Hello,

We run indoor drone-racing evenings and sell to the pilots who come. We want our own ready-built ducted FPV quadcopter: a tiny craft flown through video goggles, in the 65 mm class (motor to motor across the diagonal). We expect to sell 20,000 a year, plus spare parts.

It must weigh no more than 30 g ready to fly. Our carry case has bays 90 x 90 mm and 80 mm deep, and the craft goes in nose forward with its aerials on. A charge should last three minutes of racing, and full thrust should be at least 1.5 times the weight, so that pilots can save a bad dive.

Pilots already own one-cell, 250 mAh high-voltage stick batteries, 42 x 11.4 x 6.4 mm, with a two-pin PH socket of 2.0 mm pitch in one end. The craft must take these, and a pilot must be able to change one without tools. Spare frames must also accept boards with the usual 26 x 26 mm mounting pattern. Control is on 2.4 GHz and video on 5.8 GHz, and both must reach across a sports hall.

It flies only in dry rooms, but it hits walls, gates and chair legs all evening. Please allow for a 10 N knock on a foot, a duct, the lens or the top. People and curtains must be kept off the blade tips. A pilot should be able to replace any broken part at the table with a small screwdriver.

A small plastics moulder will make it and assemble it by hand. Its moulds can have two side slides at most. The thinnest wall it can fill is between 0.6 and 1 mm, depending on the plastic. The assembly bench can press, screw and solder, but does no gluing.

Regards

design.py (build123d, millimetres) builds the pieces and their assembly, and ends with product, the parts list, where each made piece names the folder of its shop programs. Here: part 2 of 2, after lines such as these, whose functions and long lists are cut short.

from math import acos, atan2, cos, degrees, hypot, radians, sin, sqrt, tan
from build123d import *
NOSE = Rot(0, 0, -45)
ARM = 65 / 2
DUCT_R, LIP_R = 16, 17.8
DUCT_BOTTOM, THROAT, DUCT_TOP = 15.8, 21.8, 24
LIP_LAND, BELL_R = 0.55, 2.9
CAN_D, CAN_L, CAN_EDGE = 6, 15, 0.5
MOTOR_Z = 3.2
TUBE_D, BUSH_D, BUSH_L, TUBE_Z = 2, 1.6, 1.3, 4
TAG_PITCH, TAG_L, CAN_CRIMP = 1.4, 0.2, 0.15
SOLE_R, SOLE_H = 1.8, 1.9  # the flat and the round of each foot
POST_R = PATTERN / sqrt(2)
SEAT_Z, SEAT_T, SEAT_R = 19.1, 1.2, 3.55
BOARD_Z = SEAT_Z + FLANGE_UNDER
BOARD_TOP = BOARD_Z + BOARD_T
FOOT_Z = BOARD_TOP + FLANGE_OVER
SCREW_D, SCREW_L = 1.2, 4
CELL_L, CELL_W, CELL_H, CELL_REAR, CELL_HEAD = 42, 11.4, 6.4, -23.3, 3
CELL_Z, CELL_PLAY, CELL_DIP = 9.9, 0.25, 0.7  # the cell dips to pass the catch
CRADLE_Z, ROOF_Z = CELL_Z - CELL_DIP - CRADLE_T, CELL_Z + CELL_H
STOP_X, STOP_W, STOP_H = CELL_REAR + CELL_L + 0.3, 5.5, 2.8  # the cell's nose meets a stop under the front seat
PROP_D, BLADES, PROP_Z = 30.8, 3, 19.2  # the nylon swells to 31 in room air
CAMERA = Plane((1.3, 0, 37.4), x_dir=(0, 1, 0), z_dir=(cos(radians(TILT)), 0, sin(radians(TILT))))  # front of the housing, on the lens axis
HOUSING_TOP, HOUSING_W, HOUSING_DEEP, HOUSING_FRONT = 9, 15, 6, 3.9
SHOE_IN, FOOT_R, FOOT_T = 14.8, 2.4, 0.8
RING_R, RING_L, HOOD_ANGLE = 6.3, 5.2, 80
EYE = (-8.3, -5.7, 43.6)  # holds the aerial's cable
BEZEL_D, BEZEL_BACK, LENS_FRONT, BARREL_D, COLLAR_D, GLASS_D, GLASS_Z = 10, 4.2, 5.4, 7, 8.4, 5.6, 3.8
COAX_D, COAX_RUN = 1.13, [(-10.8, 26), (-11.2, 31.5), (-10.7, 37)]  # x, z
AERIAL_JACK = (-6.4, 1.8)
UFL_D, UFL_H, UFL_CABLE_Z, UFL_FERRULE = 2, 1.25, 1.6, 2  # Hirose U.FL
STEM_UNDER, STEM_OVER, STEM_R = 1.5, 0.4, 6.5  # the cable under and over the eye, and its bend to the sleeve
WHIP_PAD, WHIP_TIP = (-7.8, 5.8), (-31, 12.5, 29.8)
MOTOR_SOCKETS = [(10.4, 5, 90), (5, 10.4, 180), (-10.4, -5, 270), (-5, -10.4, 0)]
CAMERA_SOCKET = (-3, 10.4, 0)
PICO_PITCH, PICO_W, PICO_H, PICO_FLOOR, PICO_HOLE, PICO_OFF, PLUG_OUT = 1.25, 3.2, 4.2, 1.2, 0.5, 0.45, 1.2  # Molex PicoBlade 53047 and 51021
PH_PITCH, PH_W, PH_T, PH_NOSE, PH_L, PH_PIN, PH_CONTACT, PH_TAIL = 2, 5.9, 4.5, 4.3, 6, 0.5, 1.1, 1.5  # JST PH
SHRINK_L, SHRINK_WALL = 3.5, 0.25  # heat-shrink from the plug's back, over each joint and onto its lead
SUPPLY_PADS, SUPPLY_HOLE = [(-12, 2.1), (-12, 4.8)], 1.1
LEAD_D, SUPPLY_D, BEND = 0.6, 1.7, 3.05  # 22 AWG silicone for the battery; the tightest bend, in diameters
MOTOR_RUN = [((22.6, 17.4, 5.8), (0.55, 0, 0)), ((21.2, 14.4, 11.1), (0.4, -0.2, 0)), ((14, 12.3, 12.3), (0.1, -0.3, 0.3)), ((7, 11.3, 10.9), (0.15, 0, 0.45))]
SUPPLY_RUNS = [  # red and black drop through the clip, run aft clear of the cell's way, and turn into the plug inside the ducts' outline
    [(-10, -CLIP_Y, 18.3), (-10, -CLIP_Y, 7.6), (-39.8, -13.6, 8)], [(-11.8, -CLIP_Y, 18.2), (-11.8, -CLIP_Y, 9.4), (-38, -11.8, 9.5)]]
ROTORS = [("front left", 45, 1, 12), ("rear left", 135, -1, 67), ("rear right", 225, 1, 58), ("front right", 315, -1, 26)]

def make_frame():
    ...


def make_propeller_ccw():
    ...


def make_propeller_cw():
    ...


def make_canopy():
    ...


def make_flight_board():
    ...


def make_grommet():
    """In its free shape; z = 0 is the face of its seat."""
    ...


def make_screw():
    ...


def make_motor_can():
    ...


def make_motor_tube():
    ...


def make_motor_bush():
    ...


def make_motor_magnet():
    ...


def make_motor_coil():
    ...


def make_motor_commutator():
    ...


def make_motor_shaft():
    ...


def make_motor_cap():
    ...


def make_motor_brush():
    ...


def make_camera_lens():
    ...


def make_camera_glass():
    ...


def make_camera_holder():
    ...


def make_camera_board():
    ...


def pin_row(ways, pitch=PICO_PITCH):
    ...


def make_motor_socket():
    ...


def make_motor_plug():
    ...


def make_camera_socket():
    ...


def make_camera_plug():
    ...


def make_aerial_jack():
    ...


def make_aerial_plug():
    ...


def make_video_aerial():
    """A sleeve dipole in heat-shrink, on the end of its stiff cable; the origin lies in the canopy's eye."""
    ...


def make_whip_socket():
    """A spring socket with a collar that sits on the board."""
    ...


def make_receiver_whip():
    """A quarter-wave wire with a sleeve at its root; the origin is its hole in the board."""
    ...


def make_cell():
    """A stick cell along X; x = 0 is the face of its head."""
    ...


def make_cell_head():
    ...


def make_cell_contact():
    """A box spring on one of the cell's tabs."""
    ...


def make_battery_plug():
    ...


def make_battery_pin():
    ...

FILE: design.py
def make_battery_sleeves():
    """A heat-shrink sleeve on each pole; the two lie tight together."""
    with BuildPart() as sleeves:
        with BuildSketch(Plane.YZ.offset(-PH_L)):
            with Locations(*pin_row(2, PH_PITCH)):
                Circle(SUPPLY_D / 2 + SHRINK_WALL)
                Rectangle(PH_PIN, PH_PIN, mode=Mode.SUBTRACT)
        extrude(amount=-SHRINK_L)
        with BuildSketch(Plane.YZ.offset(-PH_L - 0.5)):
            with Locations(*pin_row(2, PH_PITCH)):
                Circle(SUPPLY_D / 2)
        extrude(amount=-SHRINK_L, mode=Mode.SUBTRACT)
    return sleeves.part


# ---------------------------------------------------------------- places and cable runs
def rotor_place(bearing):
    return NOSE * Pos(ARM * cos(radians(bearing)), ARM * sin(radians(bearing)))


def on_board(x, y, turn=0):
    return Pos(x, y, BOARD_TOP) * Rot(0, 0, turn)


def under_board(x, y, turn):
    return Pos(x, y, BOARD_Z) * Rot(0, 0, turn) * Rot(180, 0, 0)


def spot(place, *point):
    return (place * Pos(*point)).position


def heading(place, *way):
    return spot(place, *way) - place.position


def cable(d, colour, run):
    """A cable on the frame, along a curve."""
    steps = round(run.length / (BEND * d))
    return {"d": d, "finish": f"{colour} plastic", "through": [["frame", list(run @ (k / steps)), list(run % (k / steps))] for k in range(steps + 1)]}


def smooth(points, leaves, arrives):
    return Spline(*points, tangents=(Vector(leaves).normalized(), Vector(arrives).normalized()), tangent_scalars=(1, 1))


def motor_leads(bearing, sense, socket):
    """Down from the cap, round and out through the pod's window, inward under the duct and up into the plug; red or white is plus, and goes to pin 1."""
    fore, left = (1 if cos(radians(bearing)) > 0 else -1), (1 if sin(radians(bearing)) > 0 else -1)
    plug, inward = under_board(*socket), heading(NOSE, 0, -left, 0)
    ends = sorted((spot(plug, x, y, PICO_H + PLUG_OUT) for x, y in pin_row(2)), key=lambda p: fore * p.dot(heading(NOSE, 1, 0, 0)))
    for side, end, colour in zip((-1, 1), ends, ("red", "blue") if sense < 0 else ("black", "white")):
        tag = spot(rotor_place(bearing), fore * side * TAG_PITCH / 2, 0, MOTOR_Z - TAG_L)
        turn = TangentArc(tag, tag + (inward - Vector(0, 0, 1)) * BEND * LEAD_D, tangent=(0, 0, -1))
        run = [spot(NOSE, fore * (x + side * dx), left * (y + side * dy), z + side * dz) for (x, y, z), (dx, dy, dz) in MOTOR_RUN]
        yield cable(LEAD_D, colour, Wire([turn, smooth([turn @ 1, *run, end], inward, (0, 0, 1))]))


def battery_leads(poles):
    for pad, corners, pole, radius, colour in zip(SUPPLY_PADS, SUPPLY_RUNS, reversed(poles), (BEND + 1, BEND), ("red", "black")):
        tail, last = spot(pole, -PH_L - PH_TAIL, 0, 0), spot(pole, corners[-1][0] - CELL_REAR, 0, 0)
        yield cable(SUPPLY_D, colour, FilletPolyline((*pad, BOARD_Z), *[spot(NOSE, *p) for p in corners], last, tail, radius=radius * SUPPLY_D))


def camera_leads(camera, plug):
    for (x, _), colour in zip(pin_row(3), ("red", "black", "yellow")):
        start, end = spot(plug, x, 0, PICO_H + PLUG_OUT), spot(camera, x + 2, -0.5, -HOUSING_DEEP)
        yield cable(LEAD_D, colour, smooth([start, start + Vector(-0.2, -0.6, 5.2), end], (0, 0, 1), heading(camera, 0, 0, 1)))


def aerial_lead(jack, eye):
    run = [spot(jack, -UFL_FERRULE, 0, UFL_CABLE_Z), *[(x, eye.Y, z) for x, z in COAX_RUN], eye - Vector(0, 0, STEM_UNDER)]
    return cable(COAX_D, "black", smooth(run, (-1, 0, 0.7), (0, 0, 1)))


if __name__ == "__main__":
    frame, canopy, board, grommet, screw = make_frame(), make_canopy(), make_flight_board(), make_grommet(), make_screw()
    ccw, cw = make_propeller_ccw(), make_propeller_cw()
    can, tube, bush, magnet, cap, brush = make_motor_can(), make_motor_tube(), make_motor_bush(), make_motor_magnet(), make_motor_cap(), make_motor_brush()
    shaft, commutator, coil, socket, plug = make_motor_shaft(), make_motor_commutator(), make_motor_coil(), make_motor_socket(), make_motor_plug()
    motors = [rotor_place(bearing) * Pos(0, 0, MOTOR_Z) for _, bearing, _, _ in ROTORS]
    props = [(sense, Pos(spot(rotor_place(bearing), 0, 0, PROP_Z)) * Rot(0, 0, angle)) for _, bearing, sense, angle in ROTORS]
    posts = [NOSE * Rot(0, 0, turn) * Pos(POST_R, 0) for turn in (0, 90, 270, 180)]  # the last is the rear one, which has no canopy foot
    camera = NOSE * CAMERA.location
    cell = NOSE * Pos(CELL_REAR, 0, CELL_Z + CELL_H / 2)
    poles, contact, pin = [cell * Pos(0, y) for y, _ in pin_row(2, PH_PITCH)], make_cell_contact(), make_battery_pin()
    eye = spot(NOSE, *EYE)
    jack = on_board(*AERIAL_JACK)
    assembly = Compound(children=[
        NOSE * frame,  # Frame-1
        NOSE * canopy,  # Canopy-1
        Pos(0, 0, BOARD_Z) * board,  # Flight board-1
        *[place * Pos(0, 0, SEAT_Z) * grommet for place in posts],  # Grommet
        *[place * Pos(0, 0, FOOT_Z + FOOT_T * (k < 3)) * screw for k, place in enumerate(posts)],  # Screw
        *[place * ccw for sense, place in props if sense > 0],  # Propeller CCW
        *[place * cw for sense, place in props if sense < 0],  # Propeller CW
        *[place * can for place in motors],  # Motor can
        *[place * tube for place in motors],  # Motor tube
        *[place * Pos(0, 0, z) * bush for place in motors for z in (TUBE_Z, CAN_L - BUSH_L)],  # Motor bush
        *[place * magnet for place in motors],  # Motor magnet
        *[place * cap for place in motors],  # Motor cap
        *[place * Rot(0, 0, turn) * brush for place in motors for turn in (0, 180)],  # Motor brush
        *[place * shaft for place in motors],  # Motor shaft
        *[place * commutator for place in motors],  # Motor commutator
        *[place * coil for place in motors],  # Motor coil
        *[under_board(*at) * socket for at in MOTOR_SOCKETS],  # Motor socket
        *[under_board(*at) * plug for at in MOTOR_SOCKETS],  # Motor plug
        camera * make_camera_board(),  # Camera board-1
        camera * make_camera_holder(),  # Camera holder-1
        camera * make_camera_lens(),  # Camera lens-1
        camera * make_camera_glass(),  # Camera glass-1
        on_board(*CAMERA_SOCKET) * make_camera_socket(),  # Camera socket-1
        on_board(*CAMERA_SOCKET) * make_camera_plug(),  # Camera plug-1
        jack * make_aerial_jack(),  # Aerial jack-1
        jack * make_aerial_plug(),  # Aerial plug-1
        Pos(eye) * make_video_aerial(),  # Video aerial-1
        on_board(*WHIP_PAD) * make_whip_socket(),  # Whip socket-1
        on_board(*WHIP_PAD) * make_receiver_whip(),  # Receiver whip-1
        cell * make_cell(),  # Cell-1
        cell * make_cell_head(),  # Cell head-1
        *[place * contact for place in poles],  # Cell contact
        cell * make_battery_plug(),  # Battery plug-1
        *[place * pin for place in poles],  # Battery pin
        cell * make_battery_sleeves(),  # Battery sleeves-1
    ])

    MOTOR = "coreless brushed motor 0615, 3.8 V 2 A, 17000 rpm/V"
    FPV_CAMERA = "nano FPV camera 600 TVL, 5 V 0.4 W, video 0 to 1 V into 75 ohm"
    CELL = "LiPo HV stick cell 1S 3.8 V 250 mAh 30C/60C with PH 2.0 socket"
    PIGTAIL = "PH 2.0 battery plug with solid pins, 9 A, on 22 AWG silicone leads, joints in heat-shrink"
    numbered = list(enumerate(ROTORS, 1))
    propeller = {k: f"Propeller {'CCW' if sense > 0 else 'CW'}-{(k + 1) // 2}" for k, (_, _, sense, _) in numbered}
    rotor = {k: [f"Motor {part}-{k}" for part in ("shaft", "commutator", "coil")] for k, _ in numbered}
    stator = {k: [f"Motor {part}-{k}" for part in ("can", "tube", "magnet", "cap")] + [f"Motor {part}-{n}" for part in ("bush", "brush") for n in (2 * k - 1, 2 * k)] for k, _ in numbered}
    up, down, aft = [0, 0, 1], [0, 0, -1], list(heading(NOSE, -1, 0, 0))

    def spin(*turns):
        """Each rotor on to so many turns, in its own sense."""
        return {name: sense * 360 * n for (name, _, sense, _), n in zip(ROTORS, turns)}

    product = {
        "name": "Hummingbird V1 ducted FPV quadcopter",
        "yearly": 20000,
        "pieces": {
            "Frame": {"folder": "frame", "material": "PP", "finish": "#6e696b plastic"},
            "Canopy": {"folder": "canopy", "material": "PP", "finish": "#1a9fca plastic"},
            "Propeller CCW": {"folder": "propeller_ccw", "material": "PA6", "finish": "#4cc9dc plastic"},
            "Propeller CW": {"folder": "propeller_cw", "material": "PA6", "finish": "#4cc9dc plastic"},
            "Flight board": {"folder": "flight_board", "material": "FR4", "finish": "#c99a16 plastic"},
            "Grommet": {"folder": "grommet", "material": "silicone", "finish": "black rubber"},
            "Screw": {"bought": "thread-forming screw M1.2x4, collar head, cross recess", "material": "steel", "finish": "blackened steel", "grams": 0.07,
                      "threads": [{"male": True, "d": SCREW_D, "pitch": -0.25, "from": [0, 0, 0], "to": [0, 0, -SCREW_L]}]},
            "Motor can": {"bought": MOTOR, "material": "steel", "finish": "nickel", "grams": 0.59},
            "Motor tube": {"bought": MOTOR, "material": "brass", "finish": "brass", "grams": 0.1},
            "Motor bush": {"bought": MOTOR, "material": "sintered bronze", "finish": "bronze", "grams": 0.013},
            "Motor magnet": {"bought": MOTOR, "material": "neodymium magnet", "finish": "nickel", "grams": 0.75},
            "Motor cap": {"bought": MOTOR, "material": "PBT-GF30", "finish": "black plastic", "grams": 0.04},
            "Motor brush": {"bought": MOTOR, "material": "phosphor bronze", "finish": "bronze", "grams": 0.002, "flexible": True},
            "Motor shaft": {"bought": MOTOR, "material": "stainless steel 420", "finish": "stainless steel", "grams": 0.075},
            "Motor commutator": {"bought": MOTOR, "material": "copper", "finish": "copper", "grams": 0.03},
            "Motor coil": {"bought": MOTOR, "material": "copper", "finish": "copper", "grams": 0.25},
            "Motor socket": {"bought": "PicoBlade header 53047-0210, 2 pins 1.25 mm", "material": "PA6", "finish": "white plastic", "grams": 0.06},
            "Motor plug": {"bought": "PicoBlade plug 51021-0200 on the motor's leads", "material": "PA6", "finish": "white plastic", "grams": 0.05},
            "Camera board": {"bought": FPV_CAMERA, "material": "FR4", "finish": "black plastic", "grams": 0.5},
            "Camera holder": {"bought": FPV_CAMERA, "material": "PC", "finish": "black plastic", "grams": 0.35},
            "Camera lens": {"bought": FPV_CAMERA, "material": "aluminium", "finish": "black plastic", "grams": 0.8},
            "Camera glass": {"bought": FPV_CAMERA, "material": "glass", "finish": "clear", "grams": 0.08},
            "Camera socket": {"bought": "PicoBlade header 53047-0310, 3 pins 1.25 mm", "material": "PA6", "finish": "white plastic", "grams": 0.08},
            "Camera plug": {"bought": "PicoBlade plug 51021-0300 on the camera's leads", "material": "PA6", "finish": "white plastic", "grams": 0.07},
            "Aerial jack": {"bought": "U.FL receptacle, surface mount", "material": "brass", "finish": "brass", "grams": 0.016},
            "Aerial plug": {"bought": "U.FL plug on 1.13 mm coaxial cable", "material": "brass", "finish": "nickel", "grams": 0.05},
            "Video aerial": {"bought": "5.8 GHz sleeve dipole antenna in heat-shrink", "material": "brass", "finish": "black rubber", "grams": 0.65},
            "Whip socket": {"bought": "spring socket for a 0.5 mm pin, to solder into a board", "material": "brass", "finish": "brass", "grams": 0.02},
            "Receiver whip": {"bought": "2.4 GHz wire antenna, sleeved, on a 0.5 mm pin", "material": "copper", "finish": "black rubber", "grams": 0.08, "flexible": True},
            "Cell": {"bought": CELL, "material": "lithium polymer pouch", "finish": "aluminium", "grams": 6.3},
            "Cell head": {"bought": CELL, "material": "PA6", "finish": "white plastic", "grams": 0.3},
            "Cell contact": {"bought": CELL, "material": "phosphor bronze", "finish": "nickel", "grams": 0.05},
            "Battery plug": {"bought": PIGTAIL, "material": "PA6", "finish": "white plastic", "grams": 0.1},
            "Battery pin": {"bought": PIGTAIL, "material": "brass", "finish": "brass", "grams": 0.013},
            "Battery sleeves": {"bought": PIGTAIL, "material": "HDPE", "finish": "black plastic", "grams": 0.013},
        },
        "bodies": {"frame": ["Frame-1"], **{f"{name} rotor": [propeller[k], *rotor[k]] for k, (name, *_) in numbered}},
        "joins": [
            *[[f"Motor can-{k}", "Frame-1", "press"] for k, _ in numbered],  # and its shoulder snaps under the pod's two barbs with about 10 N
            *[[propeller[k], f"Motor shaft-{k}", "press"] for k, _ in numbered],
            *[[f"Motor socket-{k}", "Flight board-1", "solder"] for k, _ in numbered],
            *[[name, "Flight board-1", "solder"] for name in ("Camera socket-1", "Aerial jack-1", "Whip socket-1")],
            # These plugs hold by their own detents and contact springs, and are drawn size on size
            *[[f"Motor plug-{k}", f"Motor socket-{k}", "press"] for k, _ in numbered],
            ["Camera plug-1", "Camera socket-1", "press"],
            ["Aerial plug-1", "Aerial jack-1", "press"],
            ["Receiver whip-1", "Whip socket-1", "press"],
            *[[f"Grommet-{k}", "Flight board-1", "snap"] for k, _ in numbered],
            ["Camera board-1", "Canopy-1", "snap"],
            ["Camera lens-1", "Canopy-1", "snap"],
            ["Video aerial-1", "Canopy-1", "snap"],
            ["Cell-1", "Frame-1", "clamp"],  # the two jaws lift it against the bars with 3 N, between stop and catch
            ["Cell head-1", "Frame-1", "snap"],  # it is pressed down and pulled out for charging
            ["Cell head-1", "Cell-1", "glue"],  # the cell is sold with its head taped on
            ["Battery plug-1", "Cell head-1", "press"],
        ],
        "joints": [{"name": name, "type": "hinge", "on": "frame", "moves": f"{name} rotor", "at": list(spot(motors[k - 1], 0, 0, CAN_L)), "axis": up} for k, (name, *_) in numbered],
        # the board's current limit holds it to 2.5 A, which is the peak
        "drives": [{"joint": name, "by": [f"Motor can-{k}", f"Motor shaft-{k}"], "rated": 0.0006, "peak": 0.0014, "speed": 45000 * 6, "brake": False} for k, (name, *_) in numbered],
        "tools": [{"on": "Camera lens-1", "at": list(spot(camera, 0, 0, LENS_FRONT)), "payload_kg": 0}],  # it carries only its own camera
        "balances": True,
        # VBAT  3.8 V (4.35 full), 4.5 A in the mean, 9 A at most: cell (7.5 A, 15 A in bursts) > PH plug > 22 AWG pair > clip > J1 > 10 A fuse.
        #       Pulling the plug is the only switch; the radio disarms.
        #       Each motor: VBAT > socket J2..J5 > its pair > low-side MOSFET Q1..Q4 (5 A) with a freewheel diode > 20 milliohm shunt R31..R34; PWM from U1.
        #       U1 reads the shunts, holds each motor to 2.5 A and all four to 8.4 A, and disarms when one stays at its limit for 0.2 s (a jammed blade) or the radio signal is lost.
        # FEED  0.6 A: VBAT > Q5, which the protection chip opens under 2.5 V.
        # +5V   0.3 A, stepped up from FEED: camera (J6, three wires: 5 V, ground, video) and the 3.3 V regulator.
        # +3V3  0.2 A: flight processor, gyroscope, receiver (whip), display processor, video transmitter (U.FL > coaxial cable > dipole).
        "cables": [
            *[lead for (_, bearing, sense, _), at in zip(ROTORS, MOTOR_SOCKETS) for lead in motor_leads(bearing, sense, at)],
            *battery_leads(poles),
            *camera_leads(camera, on_board(*CAMERA_SOCKET)),
            aerial_lead(jack, eye),
        ],
        "order": [  # plugs and the video aerial hang on their leads from the start, and are listed where they are pushed home
            {"put": ["Frame-1"]},
            *[{"put": stator[k] + rotor[k], "from": up, "travel": 25} for k, _ in numbered],
            {"group": "electronics", "steps": [
                {"put": ["Flight board-1"]},
                {"put": [f"Motor socket-{k}" for k, _ in numbered], "from": down, "travel": 5},
                {"put": ["Camera socket-1", "Aerial jack-1", "Whip socket-1"], "from": up, "travel": 5},
                {"put": ["Receiver whip-1"], "from": up, "travel": 5},
                *[{"put": [f"Grommet-{k}"], "from": list(heading(place, 1, 0, 0)), "travel": 5} for k, place in enumerate(posts, 1)]]},
            {"put": ["@electronics"], "from": up, "travel": 15},
            {"put": [f"Motor plug-{k}" for k, _ in numbered], "from": down, "travel": 20},
            {"put": ["Screw-4"], "from": up, "travel": 10},
            {"put": ["Aerial plug-1"], "from": up, "travel": 10},
            {"group": "head", "steps": [
                {"put": ["Canopy-1"]},
                {"put": [f"Camera {part}-1" for part in ("board", "holder", "lens", "glass")], "from": list(heading(camera, 0, 0, -1)), "travel": 16}]},
            {"put": ["@head"], "from": up, "travel": 15},
            {"put": ["Screw-1", "Screw-2", "Screw-3"], "from": up, "travel": 10},
            {"put": ["Camera plug-1"], "from": up, "travel": 6},
            {"put": ["Video aerial-1"], "from": aft, "travel": 15},
            {"put": list(propeller.values()), "from": up, "travel": 10},
            {"put": ["Cell-1", "Cell head-1", "Cell contact-1", "Cell contact-2"], "from": aft, "travel": 70},  # the catch's ramp dips it on the jaws
            {"put": ["Battery plug-1", "Battery pin-1", "Battery pin-2", "Battery sleeves-1"], "from": aft, "travel": 20},
        ],
        "show": [
            {"light": True, "seconds": 0.5},
            {"move": spin(2, 2, 2, 2), "seconds": 1},  # armed, idling
            {"move": spin(10, 10, 10, 10), "seconds": 1.5, "steady": True},  # climb
            {"move": spin(14, 16, 16, 14), "seconds": 1, "steady": True},  # nose down
            {"move": spin(20, 22, 20, 18), "seconds": 1, "steady": True},  # roll right
            {"move": spin(26, 25, 26, 21), "seconds": 1, "steady": True},  # yaw
        ],
        "spec": {"grams": 26.7, "size": [2 * (ARM + LIP_R), 2 * (ARM + LIP_R), None], "volts": 3.8, "watts": 17, "run_hours": 0.05, "loads": [
            {"on": "Canopy-1", "newtons": 10, "way": down, "at": list(spot(camera, 0, HOUSING_TOP, -HOUSING_DEEP / 2))},
            {"on": "Canopy-1", "newtons": 10, "way": aft, "at": list(spot(camera, 0, -RING_R + 0.5, RING_L))},
            {"on": "Camera lens-1", "newtons": 10, "way": list(heading(camera, 0, 0, -1)), "at": list(spot(camera, 0, BEZEL_D / 2 - 0.4, LENS_FRONT))},
            {"on": "Frame-1", "newtons": 10, "way": up, "at": [ARM + SOLE_R - 0.3, 0, 0]},  # landing on one foot
            {"on": "Frame-1", "newtons": 10, "way": list(heading(NOSE, 1, 0, 0)), "at": list(spot(NOSE, STOP_X, 0, ROOF_Z - STOP_H / 2))},  # plugging the cell in
            {"on": "Frame-1", "newtons": 10, "way": [-1, 0, 0], "at": [ARM + LIP_R, 0, DUCT_TOP - LIP_LAND / 2]}]},
    }
